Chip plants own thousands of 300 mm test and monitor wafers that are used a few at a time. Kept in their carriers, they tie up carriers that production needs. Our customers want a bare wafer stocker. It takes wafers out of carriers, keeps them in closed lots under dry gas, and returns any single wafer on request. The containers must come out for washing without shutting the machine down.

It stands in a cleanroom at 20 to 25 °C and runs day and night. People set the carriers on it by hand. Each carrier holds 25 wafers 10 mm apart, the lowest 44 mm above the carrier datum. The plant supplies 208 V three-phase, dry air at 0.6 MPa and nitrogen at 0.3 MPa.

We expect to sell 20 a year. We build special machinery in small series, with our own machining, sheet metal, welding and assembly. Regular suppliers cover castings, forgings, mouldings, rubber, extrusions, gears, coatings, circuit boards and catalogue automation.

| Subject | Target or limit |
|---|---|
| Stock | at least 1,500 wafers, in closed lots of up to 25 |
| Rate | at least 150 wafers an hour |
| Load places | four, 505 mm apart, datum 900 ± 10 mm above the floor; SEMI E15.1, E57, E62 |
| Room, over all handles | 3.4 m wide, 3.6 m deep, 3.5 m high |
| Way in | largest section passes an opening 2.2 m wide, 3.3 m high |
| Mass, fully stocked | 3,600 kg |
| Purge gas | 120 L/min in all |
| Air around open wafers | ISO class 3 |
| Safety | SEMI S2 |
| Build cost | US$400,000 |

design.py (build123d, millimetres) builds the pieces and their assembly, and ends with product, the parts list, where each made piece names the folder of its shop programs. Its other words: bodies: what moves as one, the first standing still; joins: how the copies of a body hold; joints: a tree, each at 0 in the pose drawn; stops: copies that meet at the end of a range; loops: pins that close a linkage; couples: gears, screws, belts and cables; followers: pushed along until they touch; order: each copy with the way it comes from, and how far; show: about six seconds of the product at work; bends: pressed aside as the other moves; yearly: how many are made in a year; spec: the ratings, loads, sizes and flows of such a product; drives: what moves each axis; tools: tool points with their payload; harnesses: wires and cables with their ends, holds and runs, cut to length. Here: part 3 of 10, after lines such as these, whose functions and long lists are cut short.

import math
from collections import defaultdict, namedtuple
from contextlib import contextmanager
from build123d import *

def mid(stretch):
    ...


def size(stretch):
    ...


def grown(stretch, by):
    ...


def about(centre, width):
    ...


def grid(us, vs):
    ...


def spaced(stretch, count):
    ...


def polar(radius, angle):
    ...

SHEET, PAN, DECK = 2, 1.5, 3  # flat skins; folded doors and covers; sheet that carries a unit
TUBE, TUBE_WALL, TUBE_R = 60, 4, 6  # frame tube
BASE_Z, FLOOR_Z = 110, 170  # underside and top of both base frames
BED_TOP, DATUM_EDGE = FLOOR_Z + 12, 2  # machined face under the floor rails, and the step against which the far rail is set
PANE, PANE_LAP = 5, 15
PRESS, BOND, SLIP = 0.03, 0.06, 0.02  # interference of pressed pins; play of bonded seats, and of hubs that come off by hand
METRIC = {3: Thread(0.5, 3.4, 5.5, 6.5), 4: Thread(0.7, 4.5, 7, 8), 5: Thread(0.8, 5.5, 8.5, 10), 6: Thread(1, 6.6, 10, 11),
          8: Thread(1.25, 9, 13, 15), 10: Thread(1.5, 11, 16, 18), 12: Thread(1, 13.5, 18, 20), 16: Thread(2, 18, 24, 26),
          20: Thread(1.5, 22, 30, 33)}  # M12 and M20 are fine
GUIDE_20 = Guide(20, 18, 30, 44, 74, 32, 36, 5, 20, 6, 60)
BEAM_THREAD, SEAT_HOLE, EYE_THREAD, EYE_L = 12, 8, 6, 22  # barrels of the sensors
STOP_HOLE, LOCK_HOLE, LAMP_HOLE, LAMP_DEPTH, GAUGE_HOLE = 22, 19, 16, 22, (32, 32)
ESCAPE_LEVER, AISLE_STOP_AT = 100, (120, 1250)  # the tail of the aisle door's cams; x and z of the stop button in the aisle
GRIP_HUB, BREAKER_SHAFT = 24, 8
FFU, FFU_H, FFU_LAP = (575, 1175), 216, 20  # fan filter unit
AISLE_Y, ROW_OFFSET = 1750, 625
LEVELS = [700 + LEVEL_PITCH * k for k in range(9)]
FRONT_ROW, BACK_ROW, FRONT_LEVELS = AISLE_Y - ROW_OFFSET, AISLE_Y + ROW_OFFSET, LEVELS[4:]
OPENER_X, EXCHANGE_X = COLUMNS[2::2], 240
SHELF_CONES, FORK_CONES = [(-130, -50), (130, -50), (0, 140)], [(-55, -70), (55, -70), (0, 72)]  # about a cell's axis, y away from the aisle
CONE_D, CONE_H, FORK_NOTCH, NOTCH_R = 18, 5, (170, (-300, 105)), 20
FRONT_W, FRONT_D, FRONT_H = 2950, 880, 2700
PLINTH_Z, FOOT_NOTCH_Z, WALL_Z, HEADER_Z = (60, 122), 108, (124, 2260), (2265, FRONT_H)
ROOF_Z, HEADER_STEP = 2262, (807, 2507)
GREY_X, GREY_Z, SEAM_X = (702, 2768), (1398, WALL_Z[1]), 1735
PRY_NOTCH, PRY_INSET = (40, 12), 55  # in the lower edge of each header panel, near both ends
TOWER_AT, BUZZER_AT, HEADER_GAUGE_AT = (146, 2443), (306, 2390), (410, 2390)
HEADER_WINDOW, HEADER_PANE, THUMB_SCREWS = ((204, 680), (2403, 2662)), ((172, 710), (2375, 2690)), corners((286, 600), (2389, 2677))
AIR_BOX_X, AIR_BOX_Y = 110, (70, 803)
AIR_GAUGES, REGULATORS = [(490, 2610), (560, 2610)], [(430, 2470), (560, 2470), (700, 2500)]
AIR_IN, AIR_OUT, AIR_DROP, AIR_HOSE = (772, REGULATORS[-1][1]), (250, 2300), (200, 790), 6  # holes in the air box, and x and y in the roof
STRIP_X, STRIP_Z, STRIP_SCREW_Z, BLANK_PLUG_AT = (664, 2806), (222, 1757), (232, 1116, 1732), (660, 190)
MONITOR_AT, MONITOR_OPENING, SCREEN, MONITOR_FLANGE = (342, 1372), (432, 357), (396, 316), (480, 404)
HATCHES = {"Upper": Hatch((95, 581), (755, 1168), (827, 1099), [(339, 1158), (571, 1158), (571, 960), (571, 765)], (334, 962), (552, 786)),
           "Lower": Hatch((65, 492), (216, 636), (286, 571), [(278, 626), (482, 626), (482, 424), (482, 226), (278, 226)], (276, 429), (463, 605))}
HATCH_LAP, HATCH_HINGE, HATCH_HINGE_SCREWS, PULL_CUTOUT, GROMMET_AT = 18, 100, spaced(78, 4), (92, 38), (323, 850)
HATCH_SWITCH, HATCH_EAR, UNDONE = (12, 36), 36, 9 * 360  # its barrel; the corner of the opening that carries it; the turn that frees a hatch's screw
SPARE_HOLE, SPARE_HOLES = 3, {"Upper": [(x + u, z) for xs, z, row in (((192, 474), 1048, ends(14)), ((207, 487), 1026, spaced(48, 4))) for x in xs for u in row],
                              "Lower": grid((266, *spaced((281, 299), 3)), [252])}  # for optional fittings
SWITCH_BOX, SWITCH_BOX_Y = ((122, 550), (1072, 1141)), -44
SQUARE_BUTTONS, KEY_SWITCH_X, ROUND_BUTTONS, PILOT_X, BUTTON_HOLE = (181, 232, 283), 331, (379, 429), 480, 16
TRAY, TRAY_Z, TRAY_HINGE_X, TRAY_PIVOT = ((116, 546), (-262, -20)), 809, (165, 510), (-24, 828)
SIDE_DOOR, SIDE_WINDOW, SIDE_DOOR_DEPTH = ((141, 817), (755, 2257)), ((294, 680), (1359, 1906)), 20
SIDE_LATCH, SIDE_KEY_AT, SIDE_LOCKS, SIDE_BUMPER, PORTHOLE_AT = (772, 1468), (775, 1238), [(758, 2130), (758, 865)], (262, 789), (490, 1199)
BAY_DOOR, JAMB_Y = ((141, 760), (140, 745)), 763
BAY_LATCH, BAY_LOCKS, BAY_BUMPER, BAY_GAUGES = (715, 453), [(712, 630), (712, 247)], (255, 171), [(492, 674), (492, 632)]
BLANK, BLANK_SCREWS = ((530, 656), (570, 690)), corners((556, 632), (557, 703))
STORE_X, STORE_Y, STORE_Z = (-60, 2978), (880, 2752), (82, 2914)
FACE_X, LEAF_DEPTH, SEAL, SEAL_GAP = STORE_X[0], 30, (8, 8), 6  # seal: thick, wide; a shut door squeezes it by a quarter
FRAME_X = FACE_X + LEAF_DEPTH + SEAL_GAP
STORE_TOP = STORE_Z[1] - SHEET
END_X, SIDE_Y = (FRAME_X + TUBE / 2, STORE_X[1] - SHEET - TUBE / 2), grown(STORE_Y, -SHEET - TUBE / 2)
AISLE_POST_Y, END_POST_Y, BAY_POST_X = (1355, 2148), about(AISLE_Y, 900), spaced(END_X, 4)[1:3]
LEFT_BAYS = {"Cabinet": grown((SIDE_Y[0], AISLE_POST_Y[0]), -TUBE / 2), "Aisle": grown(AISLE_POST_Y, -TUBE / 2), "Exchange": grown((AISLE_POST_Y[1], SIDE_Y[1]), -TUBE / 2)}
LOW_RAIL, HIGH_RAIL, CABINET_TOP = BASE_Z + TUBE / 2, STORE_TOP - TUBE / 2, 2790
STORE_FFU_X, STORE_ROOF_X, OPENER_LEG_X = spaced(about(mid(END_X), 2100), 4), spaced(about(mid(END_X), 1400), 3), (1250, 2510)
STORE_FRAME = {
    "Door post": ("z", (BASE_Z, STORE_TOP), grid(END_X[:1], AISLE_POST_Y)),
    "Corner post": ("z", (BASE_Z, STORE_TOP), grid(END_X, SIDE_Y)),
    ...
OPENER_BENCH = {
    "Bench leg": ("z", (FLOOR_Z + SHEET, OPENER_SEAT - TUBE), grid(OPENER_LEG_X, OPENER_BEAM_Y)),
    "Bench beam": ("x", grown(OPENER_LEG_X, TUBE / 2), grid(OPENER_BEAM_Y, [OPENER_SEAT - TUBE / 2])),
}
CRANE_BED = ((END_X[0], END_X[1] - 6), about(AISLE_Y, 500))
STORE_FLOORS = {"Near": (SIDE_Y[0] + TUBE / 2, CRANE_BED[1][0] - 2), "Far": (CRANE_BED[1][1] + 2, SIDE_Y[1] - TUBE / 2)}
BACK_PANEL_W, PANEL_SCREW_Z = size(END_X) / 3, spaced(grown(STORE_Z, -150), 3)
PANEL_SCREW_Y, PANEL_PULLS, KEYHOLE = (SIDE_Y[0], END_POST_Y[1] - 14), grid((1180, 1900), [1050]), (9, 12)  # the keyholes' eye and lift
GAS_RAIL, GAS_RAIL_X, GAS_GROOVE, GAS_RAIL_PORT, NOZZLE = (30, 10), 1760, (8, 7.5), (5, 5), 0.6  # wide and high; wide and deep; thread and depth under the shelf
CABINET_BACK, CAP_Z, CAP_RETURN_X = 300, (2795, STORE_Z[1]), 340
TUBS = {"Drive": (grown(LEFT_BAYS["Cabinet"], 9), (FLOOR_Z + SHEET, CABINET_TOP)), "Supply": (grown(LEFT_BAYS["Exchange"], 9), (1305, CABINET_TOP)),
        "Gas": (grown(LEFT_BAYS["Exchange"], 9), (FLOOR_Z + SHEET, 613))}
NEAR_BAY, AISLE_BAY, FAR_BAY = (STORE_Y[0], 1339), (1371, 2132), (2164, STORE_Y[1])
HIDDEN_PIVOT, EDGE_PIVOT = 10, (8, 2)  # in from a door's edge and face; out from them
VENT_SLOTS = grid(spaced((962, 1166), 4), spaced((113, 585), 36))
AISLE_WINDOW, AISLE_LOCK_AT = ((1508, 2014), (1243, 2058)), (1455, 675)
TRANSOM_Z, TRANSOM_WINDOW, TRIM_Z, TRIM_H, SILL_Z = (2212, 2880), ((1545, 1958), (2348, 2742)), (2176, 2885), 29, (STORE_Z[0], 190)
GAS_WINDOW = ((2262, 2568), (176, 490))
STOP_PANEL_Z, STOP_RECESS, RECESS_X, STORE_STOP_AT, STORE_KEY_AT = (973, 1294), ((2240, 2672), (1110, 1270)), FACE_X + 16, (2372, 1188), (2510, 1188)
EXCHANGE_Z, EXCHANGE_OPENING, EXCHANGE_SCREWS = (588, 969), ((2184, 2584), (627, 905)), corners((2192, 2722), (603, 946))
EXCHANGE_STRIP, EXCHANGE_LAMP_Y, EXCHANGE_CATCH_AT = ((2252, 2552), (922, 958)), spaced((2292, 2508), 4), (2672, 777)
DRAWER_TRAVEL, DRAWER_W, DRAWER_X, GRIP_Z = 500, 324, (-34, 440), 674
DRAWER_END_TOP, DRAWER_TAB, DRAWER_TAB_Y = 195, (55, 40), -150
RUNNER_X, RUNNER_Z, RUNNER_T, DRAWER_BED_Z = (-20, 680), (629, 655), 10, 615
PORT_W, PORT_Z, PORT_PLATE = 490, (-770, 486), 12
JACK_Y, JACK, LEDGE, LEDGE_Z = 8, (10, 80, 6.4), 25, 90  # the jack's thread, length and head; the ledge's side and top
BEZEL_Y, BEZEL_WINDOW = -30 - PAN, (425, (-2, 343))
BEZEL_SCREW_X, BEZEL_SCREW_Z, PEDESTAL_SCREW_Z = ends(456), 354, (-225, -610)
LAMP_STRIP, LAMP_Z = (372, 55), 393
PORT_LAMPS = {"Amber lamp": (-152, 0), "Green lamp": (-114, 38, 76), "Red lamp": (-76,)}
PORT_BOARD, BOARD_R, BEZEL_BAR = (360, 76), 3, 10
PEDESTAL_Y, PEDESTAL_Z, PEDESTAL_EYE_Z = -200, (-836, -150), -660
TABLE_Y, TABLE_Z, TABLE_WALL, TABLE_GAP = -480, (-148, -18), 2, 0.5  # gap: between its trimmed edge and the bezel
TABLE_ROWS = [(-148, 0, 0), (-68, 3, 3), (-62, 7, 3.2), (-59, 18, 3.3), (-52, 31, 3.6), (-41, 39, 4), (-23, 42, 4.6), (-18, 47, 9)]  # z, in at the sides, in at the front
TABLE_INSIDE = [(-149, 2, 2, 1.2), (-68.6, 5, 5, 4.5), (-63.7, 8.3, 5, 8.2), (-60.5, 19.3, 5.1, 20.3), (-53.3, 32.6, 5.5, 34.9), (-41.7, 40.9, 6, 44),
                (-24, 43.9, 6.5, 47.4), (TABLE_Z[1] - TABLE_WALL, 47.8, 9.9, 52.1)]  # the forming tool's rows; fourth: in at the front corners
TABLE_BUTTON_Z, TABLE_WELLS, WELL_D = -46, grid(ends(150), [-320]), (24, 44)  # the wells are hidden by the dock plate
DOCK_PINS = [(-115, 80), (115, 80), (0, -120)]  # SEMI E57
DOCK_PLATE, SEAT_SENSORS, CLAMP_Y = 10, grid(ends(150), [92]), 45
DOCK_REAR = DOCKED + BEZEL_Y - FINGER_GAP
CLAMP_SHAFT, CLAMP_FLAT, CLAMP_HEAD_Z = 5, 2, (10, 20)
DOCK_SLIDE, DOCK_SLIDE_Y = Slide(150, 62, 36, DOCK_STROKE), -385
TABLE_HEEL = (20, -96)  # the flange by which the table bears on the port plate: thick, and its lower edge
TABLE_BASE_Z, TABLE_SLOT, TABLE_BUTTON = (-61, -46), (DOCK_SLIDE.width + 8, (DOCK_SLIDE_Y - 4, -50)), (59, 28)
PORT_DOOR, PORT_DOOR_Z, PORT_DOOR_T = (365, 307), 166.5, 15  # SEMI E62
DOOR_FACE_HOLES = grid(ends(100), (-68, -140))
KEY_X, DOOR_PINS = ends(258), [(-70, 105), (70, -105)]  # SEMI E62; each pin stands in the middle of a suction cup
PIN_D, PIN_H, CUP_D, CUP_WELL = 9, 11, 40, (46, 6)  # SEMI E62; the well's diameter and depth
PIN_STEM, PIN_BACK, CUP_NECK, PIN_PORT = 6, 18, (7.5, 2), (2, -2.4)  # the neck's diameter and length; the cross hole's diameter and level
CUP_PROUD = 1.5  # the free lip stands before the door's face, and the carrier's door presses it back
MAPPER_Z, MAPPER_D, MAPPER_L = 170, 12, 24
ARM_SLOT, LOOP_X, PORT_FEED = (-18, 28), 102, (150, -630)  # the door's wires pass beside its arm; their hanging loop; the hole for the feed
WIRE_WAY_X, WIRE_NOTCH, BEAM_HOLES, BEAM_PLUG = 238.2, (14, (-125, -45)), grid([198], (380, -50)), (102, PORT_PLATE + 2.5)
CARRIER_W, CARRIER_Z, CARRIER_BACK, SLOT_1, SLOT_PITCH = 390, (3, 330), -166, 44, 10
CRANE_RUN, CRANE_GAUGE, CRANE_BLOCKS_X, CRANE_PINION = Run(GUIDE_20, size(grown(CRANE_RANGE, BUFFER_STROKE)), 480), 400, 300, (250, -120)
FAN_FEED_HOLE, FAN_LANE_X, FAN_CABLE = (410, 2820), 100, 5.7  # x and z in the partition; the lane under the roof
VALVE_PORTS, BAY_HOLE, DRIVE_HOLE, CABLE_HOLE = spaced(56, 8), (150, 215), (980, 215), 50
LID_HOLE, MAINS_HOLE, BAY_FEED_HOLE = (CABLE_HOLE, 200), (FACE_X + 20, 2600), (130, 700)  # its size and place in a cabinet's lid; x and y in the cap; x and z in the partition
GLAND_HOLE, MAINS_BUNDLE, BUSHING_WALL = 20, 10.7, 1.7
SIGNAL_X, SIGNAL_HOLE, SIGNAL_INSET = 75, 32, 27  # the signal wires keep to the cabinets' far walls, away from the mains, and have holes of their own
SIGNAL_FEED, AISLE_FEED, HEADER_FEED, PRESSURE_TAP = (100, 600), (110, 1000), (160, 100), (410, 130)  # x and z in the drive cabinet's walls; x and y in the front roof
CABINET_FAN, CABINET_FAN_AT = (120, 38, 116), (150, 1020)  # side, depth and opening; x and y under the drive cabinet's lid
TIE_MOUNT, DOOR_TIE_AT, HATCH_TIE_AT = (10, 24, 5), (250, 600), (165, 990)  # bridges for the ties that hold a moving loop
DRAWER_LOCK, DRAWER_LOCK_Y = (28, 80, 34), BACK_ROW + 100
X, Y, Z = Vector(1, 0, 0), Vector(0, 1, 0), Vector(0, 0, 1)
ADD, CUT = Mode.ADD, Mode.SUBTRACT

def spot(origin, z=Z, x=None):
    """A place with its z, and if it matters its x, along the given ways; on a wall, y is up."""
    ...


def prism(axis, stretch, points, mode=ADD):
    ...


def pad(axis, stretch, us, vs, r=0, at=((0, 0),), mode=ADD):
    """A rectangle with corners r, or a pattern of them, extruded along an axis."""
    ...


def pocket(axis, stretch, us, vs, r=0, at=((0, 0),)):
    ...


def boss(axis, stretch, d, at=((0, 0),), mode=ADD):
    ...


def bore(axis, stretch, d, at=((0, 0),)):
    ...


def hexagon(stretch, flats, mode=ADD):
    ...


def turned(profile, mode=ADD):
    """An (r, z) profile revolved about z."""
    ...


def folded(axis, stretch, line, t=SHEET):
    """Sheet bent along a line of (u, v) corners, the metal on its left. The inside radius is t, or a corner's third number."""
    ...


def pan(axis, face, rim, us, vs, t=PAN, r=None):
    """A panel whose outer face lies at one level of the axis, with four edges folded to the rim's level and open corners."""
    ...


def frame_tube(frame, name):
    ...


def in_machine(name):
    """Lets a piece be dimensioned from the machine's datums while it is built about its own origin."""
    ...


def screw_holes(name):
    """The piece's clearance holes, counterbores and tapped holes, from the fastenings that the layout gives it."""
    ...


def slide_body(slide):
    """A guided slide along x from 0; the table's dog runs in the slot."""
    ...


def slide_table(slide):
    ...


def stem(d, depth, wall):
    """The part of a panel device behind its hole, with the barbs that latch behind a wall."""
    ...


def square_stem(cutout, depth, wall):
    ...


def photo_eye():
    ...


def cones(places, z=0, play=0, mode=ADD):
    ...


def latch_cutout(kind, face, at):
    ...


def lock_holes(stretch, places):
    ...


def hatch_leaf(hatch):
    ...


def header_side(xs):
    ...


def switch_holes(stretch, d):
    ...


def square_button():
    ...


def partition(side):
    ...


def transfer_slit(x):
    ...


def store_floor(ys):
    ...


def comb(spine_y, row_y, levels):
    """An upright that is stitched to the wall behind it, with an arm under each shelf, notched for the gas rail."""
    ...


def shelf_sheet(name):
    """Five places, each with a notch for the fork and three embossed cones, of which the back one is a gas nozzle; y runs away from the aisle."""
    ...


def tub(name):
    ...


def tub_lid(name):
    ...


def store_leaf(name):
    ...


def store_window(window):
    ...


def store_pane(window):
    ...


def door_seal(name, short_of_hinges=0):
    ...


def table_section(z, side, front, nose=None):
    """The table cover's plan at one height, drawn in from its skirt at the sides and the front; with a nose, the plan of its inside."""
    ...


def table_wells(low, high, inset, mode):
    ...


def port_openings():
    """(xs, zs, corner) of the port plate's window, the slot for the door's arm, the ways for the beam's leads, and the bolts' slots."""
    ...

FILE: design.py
def make_left_header_panel():
    with BuildPart() as piece:
        with in_machine("Left header panel"):
            pad("y", (0, SHEET), (0, SEAM_X - 0.5), HEADER_Z)
            bore("y", (0, SHEET), 16, [TOWER_AT])
            bore("y", (0, SHEET), 66, [BUZZER_AT])
            pocket("y", (0, SHEET), *GAUGE_HOLE, at=[HEADER_GAUGE_AT])
            pocket("y", (0, SHEET), *PRY_NOTCH, 2, grid(grown((0, SEAM_X), -PRY_INSET), HEADER_Z[:1]))
        screw_holes("Left header panel")
    return piece.part


def make_right_header_panel():
    with BuildPart() as piece:
        with in_machine("Right header panel"):
            pad("y", (0, SHEET), (SEAM_X + 0.5, FRONT_W), HEADER_Z)
            pocket("y", (0, SHEET), *PRY_NOTCH, 2, grid(grown((SEAM_X, FRONT_W), -PRY_INSET), HEADER_Z[:1]))
        screw_holes("Right header panel")
    return piece.part


def make_header_window_panel():
    with BuildPart() as piece:
        with in_machine("Header window panel"):
            header_side((0, SHEET))
            pocket("x", (0, SHEET), *HEADER_WINDOW, 4)
        screw_holes("Header window panel")
    return piece.part


def make_header_end_panel():
    with BuildPart() as piece:
        with in_machine("Header end panel"):
            header_side((FRONT_W - SHEET, FRONT_W))
    return piece.part


def make_header_pane():
    with BuildPart() as piece:
        with in_machine("Header pane"):
            pad("x", (-PANE, 0), *HEADER_PANE, 12)
        screw_holes("Header pane")
    return piece.part


def make_thumb_screw():
    with BuildPart() as piece:
        turned([(0, -10), (2, -10), (2, 0), (7, 0), (7, 9, 2), (0, 9)])
    return piece.part


def make_air_box():
    """Holds the air regulators behind the header window."""
    with BuildPart() as piece:
        with in_machine("Air box"):
            top = FRONT_H - 8
            folded("z", (ROOF_Z + SHEET, top - 5), [(4, AIR_BOX_Y[0]), (AIR_BOX_X + SHEET, AIR_BOX_Y[0]), (AIR_BOX_X + SHEET, AIR_BOX_Y[1]), (4, AIR_BOX_Y[1])])
            folded("y", grown(AIR_BOX_Y, -5), [(AIR_BOX_X + SHEET, top - 20), (AIR_BOX_X + SHEET, top), (4, top)])
            pocket("x", about(AIR_BOX_X, 6), *GAUGE_HOLE, at=AIR_GAUGES)
            bore("x", about(AIR_BOX_X, 6), 16, [AIR_IN, AIR_OUT, *REGULATORS[:len(AIR_GAUGES)]])
        screw_holes("Air box")
    return piece.part


def make_regulator():
    with BuildPart() as piece:
        pad("z", (0, 3), 70, 36, 3)
        pad("z", (3, 60), 42, 40, 4)
        with Locations(spot((0, 0, 36), Y, X)):
            turned([(0, -85), (17, -85, 8), (17, 0), (19, 0), (19, 28), (14, 36), (14, 62, 3), (0, 62)])
        boss("x", 76, 15, [(0, 36)])
        bore("x", 76, 6, [(0, 36)])
        screw_holes("Regulator")
    return piece.part


def make_signal_tower():
    """Five fluted, half round lenses between two plain caps."""
    with BuildPart() as piece:
        prism("y", 243, [(-41, 0), (41, 0), (41, 44, 40), (-41, 44, 40)])
        for level in spaced((-76, 76), 6):
            prism("y", about(level, 3), [(-42, 2), (-39, 2), (-39, 42, 38), (39, 42, 38), (39, 2), (42, 2), (42, 46), (-42, 46)], CUT)
        for tier in spaced((-61, 61), 5):
            bore("y", about(tier, 20), 4, [(x, z + 3.5) for x, z in (polar(41.5, angle) for angle in spaced((10, 170), 17))])
        screw_holes("Signal tower")
    return piece.part


def make_buzzer():
    with BuildPart() as piece:
        pad("z", (0, 16), 82, 84, 9)
        for d in (24, 42, 60):
            turned([(d / 2 - 4, 14), (d / 2, 14), (d / 2, 16), (d / 2 - 4, 16)], CUT)
        stem(66, 30, SHEET)
    return piece.part


def make_cover_strip():
    """Blanks off the seat of a light curtain."""
    with BuildPart() as piece:
        pad("z", (0, PAN), 32, (0, size(STRIP_Z)), 6)
        screw_holes("Cover strip")
    return piece.part


def make_blank_plug():
    with BuildPart() as piece:
        turned([(0, 0), (25, 0), (25, 4, 3), (0, 4)])
        stem(40, 8, SHEET)
    return piece.part


def make_monitor_bezel():
    with BuildPart() as piece:
        pad("z", (-2 * SHEET, -SHEET), *MONITOR_FLANGE, 4)
        pocket("z", (-2 * SHEET, -SHEET), *SCREEN, 4)
        screw_holes("Monitor bezel")
    return piece.part


def make_monitor():
    with BuildPart() as piece:
        pad("z", (-2 * SHEET - 8, -2 * SHEET), *MONITOR_FLANGE)
        pad("z", (-56, -2 * SHEET), SCREEN[0] + 24, SCREEN[1] + 24)
        pocket("z", (-20, 0), *SCREEN)
        screw_holes("Monitor")
    return piece.part


def make_upper_hatch():
    with BuildPart() as piece:
        with in_machine("Upper hatch"):
            hatch_leaf(HATCHES["Upper"])
            bore("y", (-SHEET, 0), SPARE_HOLE, SPARE_HOLES["Upper"])
            bore("y", (-SHEET, 0), 40, [GROMMET_AT])
            pocket("y", (-SHEET, 0), grown((SQUARE_BUTTONS[0], ROUND_BUTTONS[-1]), 16), about(mid(SWITCH_BOX[1]), 32), 6)  # for the switches' wires
        screw_holes("Upper hatch")
    return piece.part


def make_lower_hatch():
    with BuildPart() as piece:
        with in_machine("Lower hatch"):
            hatch_leaf(HATCHES["Lower"])
            bore("y", (-SHEET, 0), SPARE_HOLE, SPARE_HOLES["Lower"])
        screw_holes("Lower hatch")
    return piece.part


def make_hatch_hinge_foot():
    """The pin lies along y."""
    with BuildPart() as piece:
        boss("y", HATCH_HINGE, 8)
        pad("y", HATCH_HINGE, (-5, 1), (-4, 0))
        pocket("y", 40.2, 12, 12)
        boss("y", HATCH_HINGE, 4)
    return piece.part


def make_hatch_hinge_leaf():
    with BuildPart() as piece:
        boss("y", 40, 7.6)
        pad("y", 40, (2.2, 4.6), (-7, 0))
        pad("y", HATCH_HINGE, (4.6, 18), (-7, -4))
        bore("y", 40, 4.06)
        screw_holes("Hatch hinge leaf")
    return piece.part


def make_hatch_switch():
    """Screwed in from behind the console; the shut hatch holds its plunger in."""
    with BuildPart() as switch:
        boss("z", (-HATCH_SWITCH[1], -0.1), HATCH_SWITCH[0])
        hexagon((-SHEET - 4, -SHEET), 17)
        boss("z", (-1, 0), 6)
    return switch.part


def make_flush_pull():
    with BuildPart() as piece:
        pad("z", (0, 3), 104, 50, 6)
        square_stem(PULL_CUTOUT, 20, SHEET)
        pocket("z", (-18, 3), 84, (-14, 12), 4)
    return piece.part


def make_grommet():
    with BuildPart() as piece:
        turned([(0, 0), (25, 0), (25, 5, 3), (0, 5)])
        stem(40, 8, SHEET)
        bore("z", (-8, 5), 16)
    return piece.part


def make_tie_bridge():
    with BuildPart() as piece:
        w, length, h = TIE_MOUNT
        half = [(length / 2, 0), (5, 0, 0.5), (5, h - 1, 0.5)]
        folded("x", w, [(-p[0], *p[1:]) for p in half] + half[::-1], 1)
    return piece.part


def make_switch_box():
    with BuildPart() as piece:
        with in_machine("Switch box"):
            pan("y", SWITCH_BOX_Y, -SHEET, *SWITCH_BOX)
            switch_holes(about(SWITCH_BOX_Y, 6), BUTTON_HOLE)
        screw_holes("Switch box")
    return piece.part


def make_switch_plate():
    with BuildPart() as piece:
        with in_machine("Switch plate"):
            pad("y", (SWITCH_BOX_Y - PAN, SWITCH_BOX_Y), *SWITCH_BOX, 4)
            switch_holes(about(SWITCH_BOX_Y, 6), BUTTON_HOLE + 2)
        screw_holes("Switch plate")
    return piece.part


def make_power_button():
    with BuildPart() as piece:
        square_button()
    return piece.part


def make_square_button():
    with BuildPart() as piece:
        square_button()
    return piece.part


def make_round_button():
    with BuildPart() as piece:
        turned([(0, 0), (13, 0), (13, 5), (10, 5), (10, 9, 2), (0, 9)])
        stem(BUTTON_HOLE, 32, 2 * PAN)
    return piece.part


def make_key_switch():
    with BuildPart() as piece:
        turned([(0, 0), (13, 0), (13, 8), (7, 10), (0, 10)])
        pad("x", 2, 8, (10, 18))
        boss("x", 2, 22, [(0, 27)])
        stem(BUTTON_HOLE, 32, 2 * PAN)
    return piece.part


def make_tray():
    with BuildPart() as piece:
        with in_machine("Tray"):
            pan("z", TRAY_Z, TRAY_Z - 12, *TRAY)
        screw_holes("Tray")
    return piece.part


def make_tray_hinge_foot():
    """The pivot lies along x; the plate bears on the hatch."""
    with BuildPart() as piece:
        back = -SHEET - TRAY_PIVOT[0]
        pad("y", (back - 3, back), 44, (-19, 48), 3)
        prism("x", 36, [(back, -12), (back, 26), (-8, 8, 6), (-8, -8, 6)])
        pocket("x", 28.2, (-10, back - 3), 60)
        boss("x", 44, 8)
        screw_holes("Tray hinge foot")
    return piece.part


def make_tray_hinge_arm():
    with BuildPart() as piece:
        low = TRAY_Z - TRAY_PIVOT[1]
        prism("x", 28, [(-46, low), (0, low), (9, -4), (9, 10, 7), (-8, 10, 7), (-46, low + 8)])
        bore("x", 28, 8.04)
        screw_holes("Tray hinge arm")
    return piece.part


def make_keyboard():
    with BuildPart() as piece:
        prism("x", 282, [(-90, 0), (90, 0), (90, 20, 3), (-90, 12, 3)])
        for row, y in enumerate(spaced((-62, 52), 6)):
            pad("z", (10, 16 + row), 15, 18, at=grid(spaced(247, 14), [y]))
    return piece.part


def make_mouse():
    with BuildPart() as piece:
        prism("x", 60, [(-54, 0), (54, 0), (54, 20, 10), (0, 42, 60), (-54, 16, 12)])
        prism("z", (0, 45), [(-30, -54, 28), (30, -54, 28), (28, 54, 20), (-28, 54, 20)], Mode.INTERSECT)
        prism("y", 110, [(-31, 0), (31, 0), (31, 38, 26), (-31, 38, 26)], Mode.INTERSECT)
        boss("x", 7, 20, [(30, 23)])
    return piece.part


def make_side_door():
    with BuildPart() as piece:
        with in_machine("Side door"):
            face = (0, PAN)
            pan("x", 0, SIDE_DOOR_DEPTH, *SIDE_DOOR)
            pocket("x", face, *SIDE_WINDOW, 22)
            latch_cutout("Paddle", 0, SIDE_LATCH)
            lock_holes(face, SIDE_LOCKS)
            bore("x", face, 40, [SIDE_KEY_AT, PORTHOLE_AT])
            bore("x", face, 10, [SIDE_BUMPER])
        screw_holes("Side door")
    return piece.part


def make_side_pane():
    with BuildPart() as piece:
        with in_machine("Side pane"):
            pad("x", (PAN, PAN + PANE), grown(SIDE_WINDOW[0], 20), grown(SIDE_WINDOW[1], 20), 10)
        screw_holes("Side pane")
    return piece.part


def make_pane_frame():
    with BuildPart() as piece:
        with in_machine("Pane frame"):
            level = (PAN + PANE, PAN + PANE + SHEET)
            pad("x", level, grown(SIDE_WINDOW[0], 20), grown(SIDE_WINDOW[1], 20), 10)
            pocket("x", level, *SIDE_WINDOW, 22)
        screw_holes("Pane frame")
    return piece.part


def make_porthole_cover():
    """Covers the hole for a particle counter's probe."""
    with BuildPart() as piece:
        boss("z", (0, SHEET), 86)
        screw_holes("Porthole cover")
    return piece.part


def make_key_cap():
    with BuildPart() as piece:
        turned([(0, 0), (29, 0), (29, 6, 4), (0, 6)])
        stem(40, 10, PAN)
    return piece.part


def make_door_bumper():
    with BuildPart() as piece:
        turned([(0, 0), (11, 0), (11, 7), (7, 9), (7, 18, 3), (0, 18)])
        stem(10, 6, PAN)
    return piece.part


def make_bay_door():
    with BuildPart() as piece:
        with in_machine("Bay door"):
            face = (0, PAN)
            pan("x", 0, SIDE_DOOR_DEPTH, *BAY_DOOR)
            latch_cutout("Paddle", 0, BAY_LATCH)
            pocket("x", face, *BLANK, 3)
            pocket("x", face, *GAUGE_HOLE, at=BAY_GAUGES)
            lock_holes(face, BAY_LOCKS)
            bore("x", face, 10, [BAY_BUMPER])
        screw_holes("Bay door")
    return piece.part


def make_blank_plate():
    with BuildPart() as piece:
        with in_machine("Blank plate"):
            pad("x", (PAN, PAN + SHEET), grown(BLANK[0], 8), grown(BLANK[1], 22), 3)
        screw_holes("Blank plate")
    return piece.part


def make_flag_hinge_pin():
    """The pin lies along y, 7 off the wall."""
    with BuildPart() as piece:
        boss("y", (-33, 0), 12)
        pad("y", (-33, 0), (2, 16), (-7, -3))
        boss("y", (0, 25), 6)
    return piece.part


def make_flag_hinge_socket():
    with BuildPart() as piece:
        boss("y", (0.1, 33), 12)
        pad("y", (0.1, 33), (-16, -2), (-7, -3))
        bore("y", (0, 26), 6.06)
    return piece.part


# ==================== Pieces: store housing ====================

def make_door_post():
    with BuildPart() as piece:
        frame_tube(STORE_FRAME, "Door post")
        screw_holes("Door post")
    return piece.part


def make_corner_post():
    with BuildPart() as piece:
        frame_tube(STORE_FRAME, "Corner post")
        screw_holes("Corner post")
    return piece.part


def make_store_base_rail():
    with BuildPart() as piece:
        frame_tube(STORE_FRAME, "Store base rail")
        screw_holes("Store base rail")
    return piece.part


def make_store_floor_rail():
    with BuildPart() as piece:
        frame_tube(STORE_FRAME, "Store floor rail")
    return piece.part


def make_wall_post():
    with BuildPart() as piece:
        frame_tube(STORE_FRAME, "Wall post")
        screw_holes("Wall post")
    return piece.part


def make_cabinet_rail():
    with BuildPart() as piece:
        frame_tube(STORE_FRAME, "Cabinet rail")
    return piece.part


def make_aisle_rail():
    with BuildPart() as piece:
        frame_tube(STORE_FRAME, "Aisle rail")
    return piece.part


def make_exchange_rail():
    with BuildPart() as piece:
        frame_tube(STORE_FRAME, "Exchange rail")
        screw_holes("Exchange rail")
    return piece.part


def make_store_top_rail():
    with BuildPart() as piece:
        frame_tube(STORE_FRAME, "Store top rail")
    return piece.part


def make_store_roof_rail():
    with BuildPart() as piece:
        frame_tube(STORE_FRAME, "Store roof rail")
        screw_holes("Store roof rail")
    return piece.part


def make_bench_leg():
    with BuildPart() as piece:
        frame_tube(OPENER_BENCH, "Bench leg")
    return piece.part


def make_bench_beam():
    with BuildPart() as piece:
        frame_tube(OPENER_BENCH, "Bench beam")
        screw_holes("Bench beam")
    return piece.part


def make_crane_bed():
    with BuildPart() as piece:
        with in_machine("Crane bed"):
            pad("z", (FLOOR_Z, BED_TOP), *CRANE_BED)
            pad("z", (BED_TOP, BED_TOP + DATUM_EDGE), CRANE_BED[0], (AISLE_Y + (CRANE_GAUGE + GUIDE_20.rail_w) / 2, CRANE_BED[1][1]))
            pocket("z", (FLOOR_Z, BED_TOP), 400, (AISLE_Y - 100, AISLE_Y + 150), 20, grid(spaced(grown(CRANE_BED[0], -280), 6)[1:], [0]))
        screw_holes("Crane bed")
    return piece.part


def make_near_floor():
    with BuildPart() as piece:
        with in_machine("Near floor"):
            store_floor(STORE_FLOORS["Near"])
        screw_holes("Near floor")
    return piece.part


def make_far_floor():
    with BuildPart() as piece:
        with in_machine("Far floor"):
            store_floor(STORE_FLOORS["Far"])
        screw_holes("Far floor")
    return piece.part


def make_store_roof():
    """One of two like halves."""
    with BuildPart() as piece:
        with in_machine("Store roof"):
            pad("z", (STORE_TOP, STORE_Z[1]), (FRAME_X, mid(END_X) - 0.5), grown(STORE_Y, -SHEET))
            pocket("z", (STORE_TOP, STORE_Z[1]), FFU[0] - 2 * FFU_LAP, FFU[1] - 2 * FFU_LAP, at=grid(STORE_FFU_X[:2], [mid(STORE_Y)]))
        screw_holes("Store roof")
    return piece.part


def make_left_partition():
    with BuildPart() as piece:
        with in_machine("Left partition"):
            partition("Left")
            pocket("y", about(STORE_Y[0], 6), (FRAME_X, CAP_RETURN_X + 1), grown(CAP_Z, 1))
            bore("y", about(STORE_Y[0], 6), GLAND_HOLE, [FAN_FEED_HOLE])
            bore("y", about(STORE_Y[0], 6), CABLE_HOLE, [BAY_FEED_HOLE])
            bore("y", about(STORE_Y[0], 6), SIGNAL_HOLE, [SIGNAL_FEED])
        screw_holes("Left partition")
    return piece.part


def make_middle_partition():
    with BuildPart() as piece:
        with in_machine("Middle partition"):
            partition("Middle")
            transfer_slit(OPENER_X[0])
        screw_holes("Middle partition")
    return piece.part

def make_right_partition():
    with BuildPart() as piece:
        with in_machine("Right partition"):
            partition("Right")
            transfer_slit(OPENER_X[1])
        screw_holes("Right partition")
    return piece.part


def make_back_comb():
    with BuildPart() as piece:
        with in_machine("Back comb"):
            comb(SIDE_Y[1], BACK_ROW, LEVELS)
        screw_holes("Back comb")
    return piece.part


def make_front_comb():
    with BuildPart() as piece:
        with in_machine("Front comb"):
            comb(SIDE_Y[0], FRONT_ROW, FRONT_LEVELS)
        screw_holes("Front comb")
    return piece.part


def make_shelf():
    with BuildPart() as shelf:
        shelf_sheet("Shelf")
    return shelf.part


def make_front_shelf():
    with BuildPart() as shelf:
        shelf_sheet("Front shelf")
    return shelf.part


def make_gas_rail():
    """Bonded under a shelf, which shuts its groove; it feeds the five nozzles from an M5 hose fitting at its end."""
    with BuildPart() as rail:
        pad("z", (-GAS_RAIL[1], 0), GAS_RAIL_X, GAS_RAIL[0])
        pocket("z", (-GAS_GROOVE[1], 0), GAS_RAIL_X - 20, GAS_GROOVE[0], 3)
        screw_holes("Gas rail")
    return rail.part


def make_drive_tub():
    with BuildPart() as piece:
        with in_machine("Drive tub"):
            tub("Drive")
            bore("x", about(CABINET_BACK, 6), CABLE_HOLE, [DRIVE_HOLE])
            bore("y", about(TUBS["Drive"][0][0], 6), CABLE_HOLE, [BAY_FEED_HOLE])
            bore("y", about(TUBS["Drive"][0][0], 6), SIGNAL_HOLE, [SIGNAL_FEED])
            bore("y", about(TUBS["Drive"][0][1], 6), 16, [AISLE_FEED])
            bore("y", about(TUBS["Drive"][0][1], 6), STOP_HOLE, [AISLE_STOP_AT])
        screw_holes("Drive tub")
    return piece.part


def make_supply_tub():
    with BuildPart() as piece:
        with in_machine("Supply tub"):
            tub("Supply")
        screw_holes("Supply tub")
    return piece.part


def make_gas_tub():
    with BuildPart() as piece:
        with in_machine("Gas tub"):
            tub("Gas")
        screw_holes("Gas tub")
    return piece.part


def make_narrow_lid():
    with BuildPart() as piece:
        tub_lid("Drive")
        with in_machine("Narrow lid"):
            bore("z", about(CABINET_TOP, 6), CABINET_FAN[2], [CABINET_FAN_AT])
    return piece.part


def make_wide_lid():
    with BuildPart() as piece:
        tub_lid("Supply")
    return piece.part


def make_near_cap():
    """Runs round the front corner, flush with the door below."""
    with BuildPart() as piece:
        with in_machine("Near cap"):
            folded("z", (CAP_Z[0], CAP_Z[1] - 5), [(FRAME_X, NEAR_BAY[1]), (FACE_X, NEAR_BAY[1]), (FACE_X, STORE_Y[0]), (CAP_RETURN_X, STORE_Y[0])])
            pad("y", (STORE_Y[0], STORE_Y[0] + SHEET), (FACE_X + 5, CAP_RETURN_X), CAP_Z)
            folded("y", grown(NEAR_BAY, -5), [(FRAME_X, CAP_Z[1]), (FACE_X, CAP_Z[1]), (FACE_X, CAP_Z[0])])
    return piece.part


def make_far_cap():
    with BuildPart() as piece:
        with in_machine("Far cap"):
            pan("x", FACE_X, FRAME_X, FAR_BAY, CAP_Z)
            bore("z", about(CAP_Z[1], 6), GLAND_HOLE, [MAINS_HOLE])
    return piece.part


def make_transom():
    with BuildPart() as piece:
        with in_machine("Transom"):
            pan("x", FACE_X, FRAME_X, AISLE_BAY, TRANSOM_Z)
            store_window(TRANSOM_WINDOW)
    return piece.part


def make_aisle_trim():
    with BuildPart() as piece:
        with in_machine("Aisle trim"):
            folded("y", grown(AISLE_BAY, 17), [(FRAME_X, TRIM_Z[0] + TRIM_H), (FACE_X + 10, TRIM_Z[0] + TRIM_H), (FACE_X + 10, TRIM_Z[0]), (FRAME_X, TRIM_Z[0])], PAN)
    return piece.part


def make_aisle_sill():
    """Its upstand between the posts backs the door's seal."""
    with BuildPart() as piece:
        with in_machine("Aisle sill"):
            pan("x", FACE_X, FRAME_X, AISLE_BAY, SILL_Z)
            pocket("z", (SILL_Z[1] - PAN, SILL_Z[1]), (FRAME_X - 3, FRAME_X), AISLE_BAY)
            folded("y", grown(LEFT_BAYS["Aisle"], -1), [(FRAME_X, SILL_Z[1] + 22), (FRAME_X, SILL_Z[1]), (FRAME_X - 10, SILL_Z[1])], PAN)
    return piece.part


def make_stop_panel():
    with BuildPart() as piece:
        with in_machine("Stop panel"):
            pan("x", FACE_X, FRAME_X, FAR_BAY, STOP_PANEL_Z)
            pocket("x", about(FACE_X, 6), *STOP_RECESS)
    return piece.part


def make_stop_recess():
    with BuildPart() as piece:
        with in_machine("Stop recess"):
            pan("x", RECESS_X + SHEET, FACE_X + PAN, grown(STOP_RECESS[0], SHEET), grown(STOP_RECESS[1], SHEET), SHEET)
            bore("x", about(RECESS_X, 6), STOP_HOLE, [STORE_STOP_AT])
            bore("x", about(RECESS_X, 6), STOP_HOLE, [STORE_KEY_AT])
    return piece.part


def make_mode_selector():
    with BuildPart() as piece:
        boss("z", (0, 14), 32)
        pad("z", (14, 30), 8, 38, 3)
        stem(STOP_HOLE, 40, SHEET)
    return piece.part


def make_exchange_panel():
    with BuildPart() as piece:
        with in_machine("Exchange panel"):
            pan("x", FACE_X, FRAME_X, FAR_BAY, EXCHANGE_Z)
            pocket("x", about(FACE_X, 6), *EXCHANGE_OPENING, 3)
            pocket("x", about(FACE_X, 6), 84, 46, at=[EXCHANGE_CATCH_AT])
            bore("x", about(FACE_X, 6), LAMP_HOLE + 4, grid(EXCHANGE_LAMP_Y, [mid(EXCHANGE_STRIP[1])]))
        screw_holes("Exchange panel")
    return piece.part


def make_exchange_spacer():
    with BuildPart() as piece:
        boss("x", (PAN, FRAME_X - FACE_X), 12)
        screw_holes("Exchange spacer")
    return piece.part


def make_exchange_strip():
    with BuildPart() as piece:
        with in_machine("Exchange strip"):
            pad("x", (FACE_X - SHEET, FACE_X), *EXCHANGE_STRIP, 14)
            bore("x", (FACE_X - SHEET, FACE_X), LAMP_HOLE, grid(EXCHANGE_LAMP_Y, [mid(EXCHANGE_STRIP[1])]))
    return piece.part


def make_drawer_release():
    with BuildPart() as piece:
        pad("z", (0, 3), 96, 56, 3)
        square_stem((84, 46), 24, PAN)
        pocket("z", (-8, 3), 66, 34, 3)
        boss("z", (-8, 2), 20)
    return piece.part


def make_drive_door():
    with BuildPart() as piece:
        with in_machine("Drive door"):
            store_leaf("Drive door")
        screw_holes("Drive door")
    return piece.part


def make_vent_door():
    with BuildPart() as piece:
        with in_machine("Vent door"):
            store_leaf("Vent door")
            pocket("x", about(FACE_X, 6), 62, 6, at=VENT_SLOTS)
    return piece.part


def make_supply_door():
    with BuildPart() as piece:
        with in_machine("Supply door"):
            store_leaf("Supply door")
        screw_holes("Supply door")
    return piece.part


def make_gas_door():
    with BuildPart() as piece:
        with in_machine("Gas door"):
            store_leaf("Gas door")
            store_window(GAS_WINDOW)
    return piece.part


def make_aisle_door():
    with BuildPart() as piece:
        with in_machine("Aisle door"):
            store_leaf("Aisle door")
            store_window(AISLE_WINDOW)
            lock_holes(about(FACE_X, 6), [AISLE_LOCK_AT])
    return piece.part


def make_aisle_pane():
    with BuildPart() as piece:
        store_pane(AISLE_WINDOW)
    return piece.part


def make_transom_pane():
    with BuildPart() as piece:
        store_pane(TRANSOM_WINDOW)
    return piece.part


def make_gas_pane():
    with BuildPart() as piece:
        store_pane(GAS_WINDOW)
    return piece.part


def make_drive_door_seal():
    with BuildPart() as piece:
        door_seal("Drive door", 40)
    return piece.part


def make_supply_door_seal():
    with BuildPart() as piece:
        door_seal("Supply door", 40)
    return piece.part


def make_aisle_door_seal():
    with BuildPart() as piece:
        door_seal("Aisle door")
    return piece.part


def make_hidden_hinge_neck():
    """The pin lies along y."""
    with BuildPart() as piece:
        foot = FACE_X + HIDDEN_PIVOT - FRAME_X
        prism("y", (-10, -1), [(0, 3), (-34, 3, 7), (-34, foot), (-28, foot), (-28, -3, 2), (0, -3)])
        pad("y", (-10, 6), (-34, -28), (foot, foot + 5))
        boss("y", (-10, -1), 9)
        boss("y", (-1, 10), 4)
    return piece.part


def make_hidden_hinge_block():
    with BuildPart() as piece:
        pad("y", (-0.9, 10), (-5, HIDDEN_PIVOT - PAN), (-16, HIDDEN_PIVOT - PAN), 3)
        bore("y", (-1, 10), 4.06)
        screw_holes("Hidden hinge block")
    return piece.part


def make_edge_hinge_pin():
    """The pin lies along y."""
    with BuildPart() as piece:
        boss("y", (-28, 0), 10)
        pad("y", (-28, 0), (-5.5, -1.5), (FACE_X - FRAME_X - EDGE_PIVOT[1], 0))
        boss("y", (0, 22), 5)
    return piece.part


def make_edge_hinge_socket():
    with BuildPart() as piece:
        boss("y", (0.1, 28), 10)
        pad("y", (0.1, 28), (3.5, EDGE_PIVOT[0]), (-24, 0))
        bore("y", (0, 23), 5.06)
    return piece.part


def make_isolator_handle():
    with BuildPart() as handle:
        pad("z", (0, 12), 78, 84, 5)
        boss("z", (-6, 0), 39.6)
        bore("z", (-20, 12), GRIP_HUB + 0.1)
        bore("z", (2, 8), GRIP_HUB + 6.1)
        screw_holes("Isolator handle")
    return handle.part


def make_isolator_grip():
    with BuildPart() as grip:
        boss("z", (12.1, 20), 52)
        pad("z", (20, 38), 62, 20, 5)
        pocket("y", 20, 30, (24, 32), 2)  # for padlocks
        boss("z", (-20, 13), GRIP_HUB)
        boss("z", (2.05, 7.95), GRIP_HUB + 6)
        pocket("z", (-20, -8), GRIP_HUB + 2, BREAKER_SHAFT + 0.8)
    return grip.part


def make_back_panel():
    with BuildPart() as piece:
        pad("z", (0, SHEET), BACK_PANEL_W - 2, size(STORE_Z))
    return piece.part


def make_back_corner_panel():
    with BuildPart() as piece:
        pad("z", (0, SHEET), (1 - BACK_PANEL_W / 2, (BACK_PANEL_W + TUBE) / 2), size(STORE_Z))
    return piece.part


def make_near_end_panel():
    with BuildPart() as piece:
        with in_machine("Near end panel"):
            pad("x", (STORE_X[1] - SHEET, STORE_X[1]), (STORE_Y[0], END_POST_Y[1] - 1), STORE_Z)
            pocket("x", about(STORE_X[1], 6), *PULL_CUTOUT, at=PANEL_PULLS)
            eyes = grid(PANEL_SCREW_Y, [PANEL_SCREW_Z[-1] - KEYHOLE[1]])  # it hangs on its top screws while the others go in
            bore("x", about(STORE_X[1], 6), KEYHOLE[0], eyes)
            pocket("x", about(STORE_X[1], 6), METRIC[4].clearance, (0, KEYHOLE[1]), at=eyes)
        screw_holes("Near end panel")
    return piece.part


def make_far_end_panel():
    with BuildPart() as piece:
        with in_machine("Far end panel"):
            pad("x", (STORE_X[1] - SHEET, STORE_X[1]), (END_POST_Y[1] + 1, STORE_Y[1]), STORE_Z)
    return piece.part


def make_drawer_bed():
    with BuildPart() as piece:
        with in_machine("Drawer bed"):
            near, far = about(BACK_ROW, DRAWER_W + 2 * (RUNNER_T + SHEET))
            folded("x", RUNNER_X, [(near, RUNNER_Z[1]), (near, DRAWER_BED_Z), (far, DRAWER_BED_Z), (far, RUNNER_Z[1])])
        screw_holes("Drawer bed")
    return piece.part


def make_runner_channel():
    """Along x; z runs from the bed's cheek to the drawer."""
    with BuildPart() as piece:
        pad("z", (0, 7), size(RUNNER_X), size(RUNNER_Z))
        prism("x", size(RUNNER_X), [(-11.04, 1.96), (11.04, 1.96), (11.04, 5.04), (8.04, 7), (-8.04, 7), (-11.04, 5.04)], CUT)
        screw_holes("Runner channel")
    return piece.part


def make_runner_bar():
    with BuildPart() as piece:
        prism("x", size(RUNNER_X), [(-11, 2), (11, 2), (11, 5), (8, 6.95), (8, RUNNER_T), (-8, RUNNER_T), (-8, 6.95), (-11, 5)])
        screw_holes("Runner bar")
    return piece.part


def make_drawer():
    """A shelf place that pulls out through the left wall."""
    with BuildPart() as piece:
        with in_machine("Drawer"):
            near, far = about(BACK_ROW, DRAWER_W)
            seats = [(EXCHANGE_X + u, BACK_ROW + v) for u, v in SHELF_CONES]
            folded("x", DRAWER_X, [(far, RUNNER_Z[0]), (far, LEVELS[0]), (near, LEVELS[0]), (near, RUNNER_Z[0])])
            pocket("z", (RUNNER_Z[1] + 3, LEVELS[0]), *FORK_NOTCH, NOTCH_R, [(EXCHANGE_X, BACK_ROW)])
            cones(seats, LEVELS[0])
            cones(seats, LEVELS[0] - SHEET, mode=CUT)
        screw_holes("Drawer")
    return piece.part


def make_drawer_end():
    """At the back it shuts the opening while the drawer is out. The tab of whichever end shuts the opening lies under the interlock switch."""
    with BuildPart() as piece:
        pad("x", (0, SHEET), 376, (RUNNER_Z[1] + 2 - LEVELS[0], DRAWER_END_TOP))
        pad("x", (0, SHEET), DRAWER_W, (RUNNER_Z[0] - LEVELS[0], 0))
        tab, root = about(DRAWER_TAB_Y, DRAWER_TAB[1]), DRAWER_END_TOP - 4 * SHEET
        pocket("x", (0, SHEET), grown(tab, 1.5 * SHEET), (root, DRAWER_END_TOP))
        folded("y", tab, [(DRAWER_TAB[0], DRAWER_END_TOP), (0, DRAWER_END_TOP), (0, root)])
    return piece.part


def make_drawer_front():
    """Pulled by its lower edge."""
    with BuildPart() as piece:
        with in_machine("Drawer front"):
            pan("x", FACE_X + 3, DRAWER_X[0] - SHEET, grown(EXCHANGE_OPENING[0], -3), (GRIP_Z, EXCHANGE_OPENING[1][1] - 3))
    return piece.part


def make_drawer_lock():
    with BuildPart() as piece:
        length, width, height = DRAWER_LOCK
        pad("z", (0, height), (1, length), width, 2)
        pad("x", (0, 1), width - 12, (13, height - 3))
        screw_holes("Drawer lock")
    return piece.part


# ==================== Pieces: load port ====================

def make_port_plate():
    """The port's backbone, with the door's window and the slot for its arm."""
    with BuildPart() as piece:
        pad("y", (0, PORT_PLATE), PORT_W, PORT_Z)
        for xs, zs, r in port_openings():
            pocket("y", (0, PORT_PLATE), xs, zs, r)
        bore("y", (0, PORT_PLATE), 30, [PORT_FEED])
        bore("y", (0, PORT_PLATE), 8, BEAM_HOLES)
        screw_holes("Port plate")
    return piece.part


def make_port_jack():
    """ISO 4017; the port stands on its tip, and its head is turned under the ledge."""
    with BuildPart() as piece:
        boss("z", (-JACK[1], 0), JACK[0])
        hexagon((0, JACK[2]), 16)
    return piece.part


def make_port_bezel():
    with BuildPart() as piece:
        pan("y", BEZEL_Y, 0, PORT_W, PORT_Z)
        pocket("y", (BEZEL_Y, 0), *BEZEL_WINDOW, 3)
        pocket("y", (BEZEL_Y, 0), 380, (PORT_Z[0] - 5, TABLE_Z[1] - 8), 3)
        bore("y", (BEZEL_Y, 0), LAMP_HOLE + 4, grid(sum(PORT_LAMPS.values(), ()), [LAMP_Z]))
        screw_holes("Port bezel")
    return piece.part


def make_bezel_bar():
    """Fills the bezel behind its screws, and hides the wires that run down beside it."""
    with BuildPart() as piece:
        pad("y", (BEZEL_Y + PAN, 0), BEZEL_BAR, grown((PEDESTAL_SCREW_Z[-1], BEZEL_SCREW_Z), 12))
        pocket("x", BEZEL_BAR, 2 * WIRE_NOTCH[0], WIRE_NOTCH[1], 6)
        screw_holes("Bezel bar")
    return piece.part


def make_lamp_strip():
    with BuildPart() as piece:
        pad("z", (0, SHEET), *LAMP_STRIP, 5)
        bore("z", (0, SHEET), LAMP_HOLE, grid(sum(PORT_LAMPS.values(), ()), [0]))
    return piece.part


def make_pedestal_cover():
    """Hides the door's drives; its flanges lie on the bezel."""
    with BuildPart() as piece:
        half = [(157, PEDESTAL_Y, 20), (203, -140, 20), (203, BEZEL_Y - PAN, 12), (PORT_W / 2 - 3, BEZEL_Y - PAN)]
        folded("z", PEDESTAL_Z, [(-p[0], *p[1:]) for p in half[::-1]] + half, PAN)
        pocket("x", PORT_W, (BEZEL_Y - 28, 0), (PEDESTAL_Z[0] - 20, PORT_Z[0]), 12)
        pocket("y", about(PEDESTAL_Y, 10), 50, about(PEDESTAL_EYE_Z, 50), 5)
        screw_holes("Pedestal cover")
    return piece.part


def make_pedestal_eye():
    """Infrared transceiver for the hand-over signals of a floor vehicle (SEMI E84)."""
    with BuildPart() as piece:
        pad("z", (0, SHEET), 70, 70, 5)
        pad("z", (0, 18), 50, 50, 4)
    return piece.part


def make_table_base():
    with BuildPart() as piece:
        prism("z", TABLE_BASE_Z, [(-130, 0), (-130, -200), (-90, -400, 10), (90, -400, 10), (130, -200), (130, 0)])
        pad("z", (TABLE_HEEL[1], TABLE_BASE_Z[0]), 260, (-TABLE_HEEL[0], 0))
        pocket("z", TABLE_BASE_Z, 120, (-215, -50), 15)
        screw_holes("Table base")
    return piece.part


def make_table_cover():
    """A thermoformed skirt with bowed sides, coved in to a narrower deck."""
    with BuildPart() as piece:
        loft([table_section(*row) for row in TABLE_ROWS], ruled=True)
        loft([table_section(*row) for row in TABLE_INSIDE], ruled=True, mode=CUT)
        table_wells(TABLE_BASE_Z[1], TABLE_Z[1] - TABLE_WALL, 0, ADD)
        table_wells(TABLE_BASE_Z[1] + TABLE_WALL, TABLE_Z[1], 1.4, CUT)
        pocket("z", about(TABLE_Z[1], 10), *TABLE_SLOT, 4)
        pocket("y", (TABLE_Y, TABLE_Y + 12), TABLE_BUTTON[0], about(TABLE_BUTTON_Z, TABLE_BUTTON[1]), 1.5)
        screw_holes("Table cover")
    return piece.part


def make_table_button():
    with BuildPart() as piece:
        pad("z", (0, 1.5), 62, 34, 3)
        square_stem((TABLE_BUTTON[0] - 3, TABLE_BUTTON[1]), 20, TABLE_WALL + 1.2)
    return piece.part


def make_dock_slide_body():
    with BuildPart() as piece:
        slide_body(DOCK_SLIDE)
        screw_holes("Dock slide body")
    return piece.part


def make_dock_slide_table():
    with BuildPart() as piece:
        slide_table(DOCK_SLIDE)
        screw_holes("Dock slide table")
    return piece.part


def make_dock_plate():
    """About the wafers' axis; its top is the carrier datum. Docked, it leaves a finger's room before the bezel."""
    with BuildPart() as piece:
        prism("z", (-DOCK_PLATE, 0), [(-168, DOCK_REAR, 15), (-168, -60, 150), (-85, -185, 25), (85, -185, 25), (168, -60, 150), (168, DOCK_REAR, 15)])
        bore("z", (-DOCK_PLATE, 0), 8, DOCK_PINS)
        bore("z", (-DOCK_PLATE, 0), SEAT_HOLE, SEAT_SENSORS)
        bore("z", (-DOCK_PLATE, 0), 12, [(0, CLAMP_Y)])
        screw_holes("Dock plate")
    return piece.part


def make_kinematic_pin():
    with BuildPart() as piece:
        turned([(0, -DOCK_PLATE), (3.5, -DOCK_PLATE), (4 + PRESS / 2, 1 - DOCK_PLATE), (4 + PRESS / 2, 0), (6, 0), (6, 8.5, 4), (1.5, 13, 3), (0, 13)])  # SEMI E57
    return piece.part


def make_seat_sensor():
    with BuildPart() as piece:
        stem(SEAT_HOLE, DOCK_PLATE + 5, DOCK_PLATE)
        boss("z", (0, 2), 14)
        boss("z", (0, CARRIER_Z[0]), 10)
    return piece.part


def make_clamp_actuator_case():
    with BuildPart() as piece:
        pad("z", (-32, 0), 42, 30, 4)
        bore("z", (-20, 0), 5.06)
        screw_holes("Clamp actuator case")
    return piece.part


def make_clamp_actuator_shaft():
    with BuildPart() as piece:
        boss("z", (-20, 18), 5)
        pocket("z", (1, 18), 5, (2, 3))
    return piece.part


def make_clamp_head():
    """Turns across the slot in the carrier's base; the shaft's flat drives it, and retaining compound keeps it on."""
    with BuildPart() as piece:
        boss("z", CLAMP_HEAD_Z, 9)
        pad("z", (17.2, CLAMP_HEAD_Z[1]), 9, 24, 3)
        bore("z", CLAMP_HEAD_Z, CLAMP_SHAFT + BOND)
        pad("z", CLAMP_HEAD_Z, CLAMP_SHAFT, (CLAMP_FLAT + BOND / 2, 3))
    return piece.part


def make_beam_sensor():
    with BuildPart() as piece:
        boss("z", (-PORT_PLATE - 6, 0), BEAM_THREAD)
        hexagon((0, 3), 14)
    return piece.part


def make_beam_sender():
    with BuildPart() as sender:
        photo_eye()
    return sender.part


def make_beam_receiver():
    with BuildPart() as receiver:
        photo_eye()
    return receiver.part


def make_port_door():
    """About its own middle; the face is y = 0."""
    with BuildPart() as piece:
        pad("y", (0, PORT_DOOR_T), *PORT_DOOR, 16)
        bore("y", (0, PORT_DOOR_T), 8, grid(KEY_X, [0]))
        bore("y", (0, 2), 14, grid(KEY_X, [0]))
        bore("y", (0, PORT_DOOR_T), PIN_STEM, DOOR_PINS)
        bore("y", (0, CUP_WELL[1]), CUP_WELL[0], DOOR_PINS)
        bore("y", (0, 2), 4, DOOR_FACE_HOLES)
        screw_holes("Port door")
    return piece.part


def make_door_pin():
    """It carries its cup on a neck, and leads the vacuum into it from an elbow at the back."""
    with BuildPart() as piece:
        seat, floor, neck = (PIN_STEM + PRESS) / 2, -CUP_WELL[1], CUP_NECK[1] - CUP_WELL[1]
        turned([(0, -PIN_BACK), (seat - 0.5, -PIN_BACK), (seat, 1 - PIN_BACK), (seat, floor), (CUP_NECK[0] / 2, floor), (CUP_NECK[0] / 2, neck),
                (PIN_D / 2, neck), (PIN_D / 2, PIN_H, 3), (0, PIN_H)])
        bore("z", (-PIN_BACK, 0), 2.5)
        bore("y", PIN_D, PIN_PORT[0], [(0, PIN_PORT[1])])
    return piece.part


def make_door_cup():
    with BuildPart() as piece:
        neck, lip, floor, top = CUP_NECK[0] / 2 - 0.12, CUP_D / 2, -CUP_WELL[1], CUP_NECK[1] - CUP_WELL[1]
        turned([(neck, floor), (11, floor), (lip, CUP_PROUD - 1), (lip, CUP_PROUD), (lip - 2, CUP_PROUD), (10, top), (neck, top)])
    return piece.part


def make_mapping_sensor():
    """Looks over the door's top edge and counts the wafers as the door sinks."""
    with BuildPart() as piece:
        boss("z", (0, 2), MAPPER_D + 4)
        stem(MAPPER_D, MAPPER_L, PAN)
    return piece.part
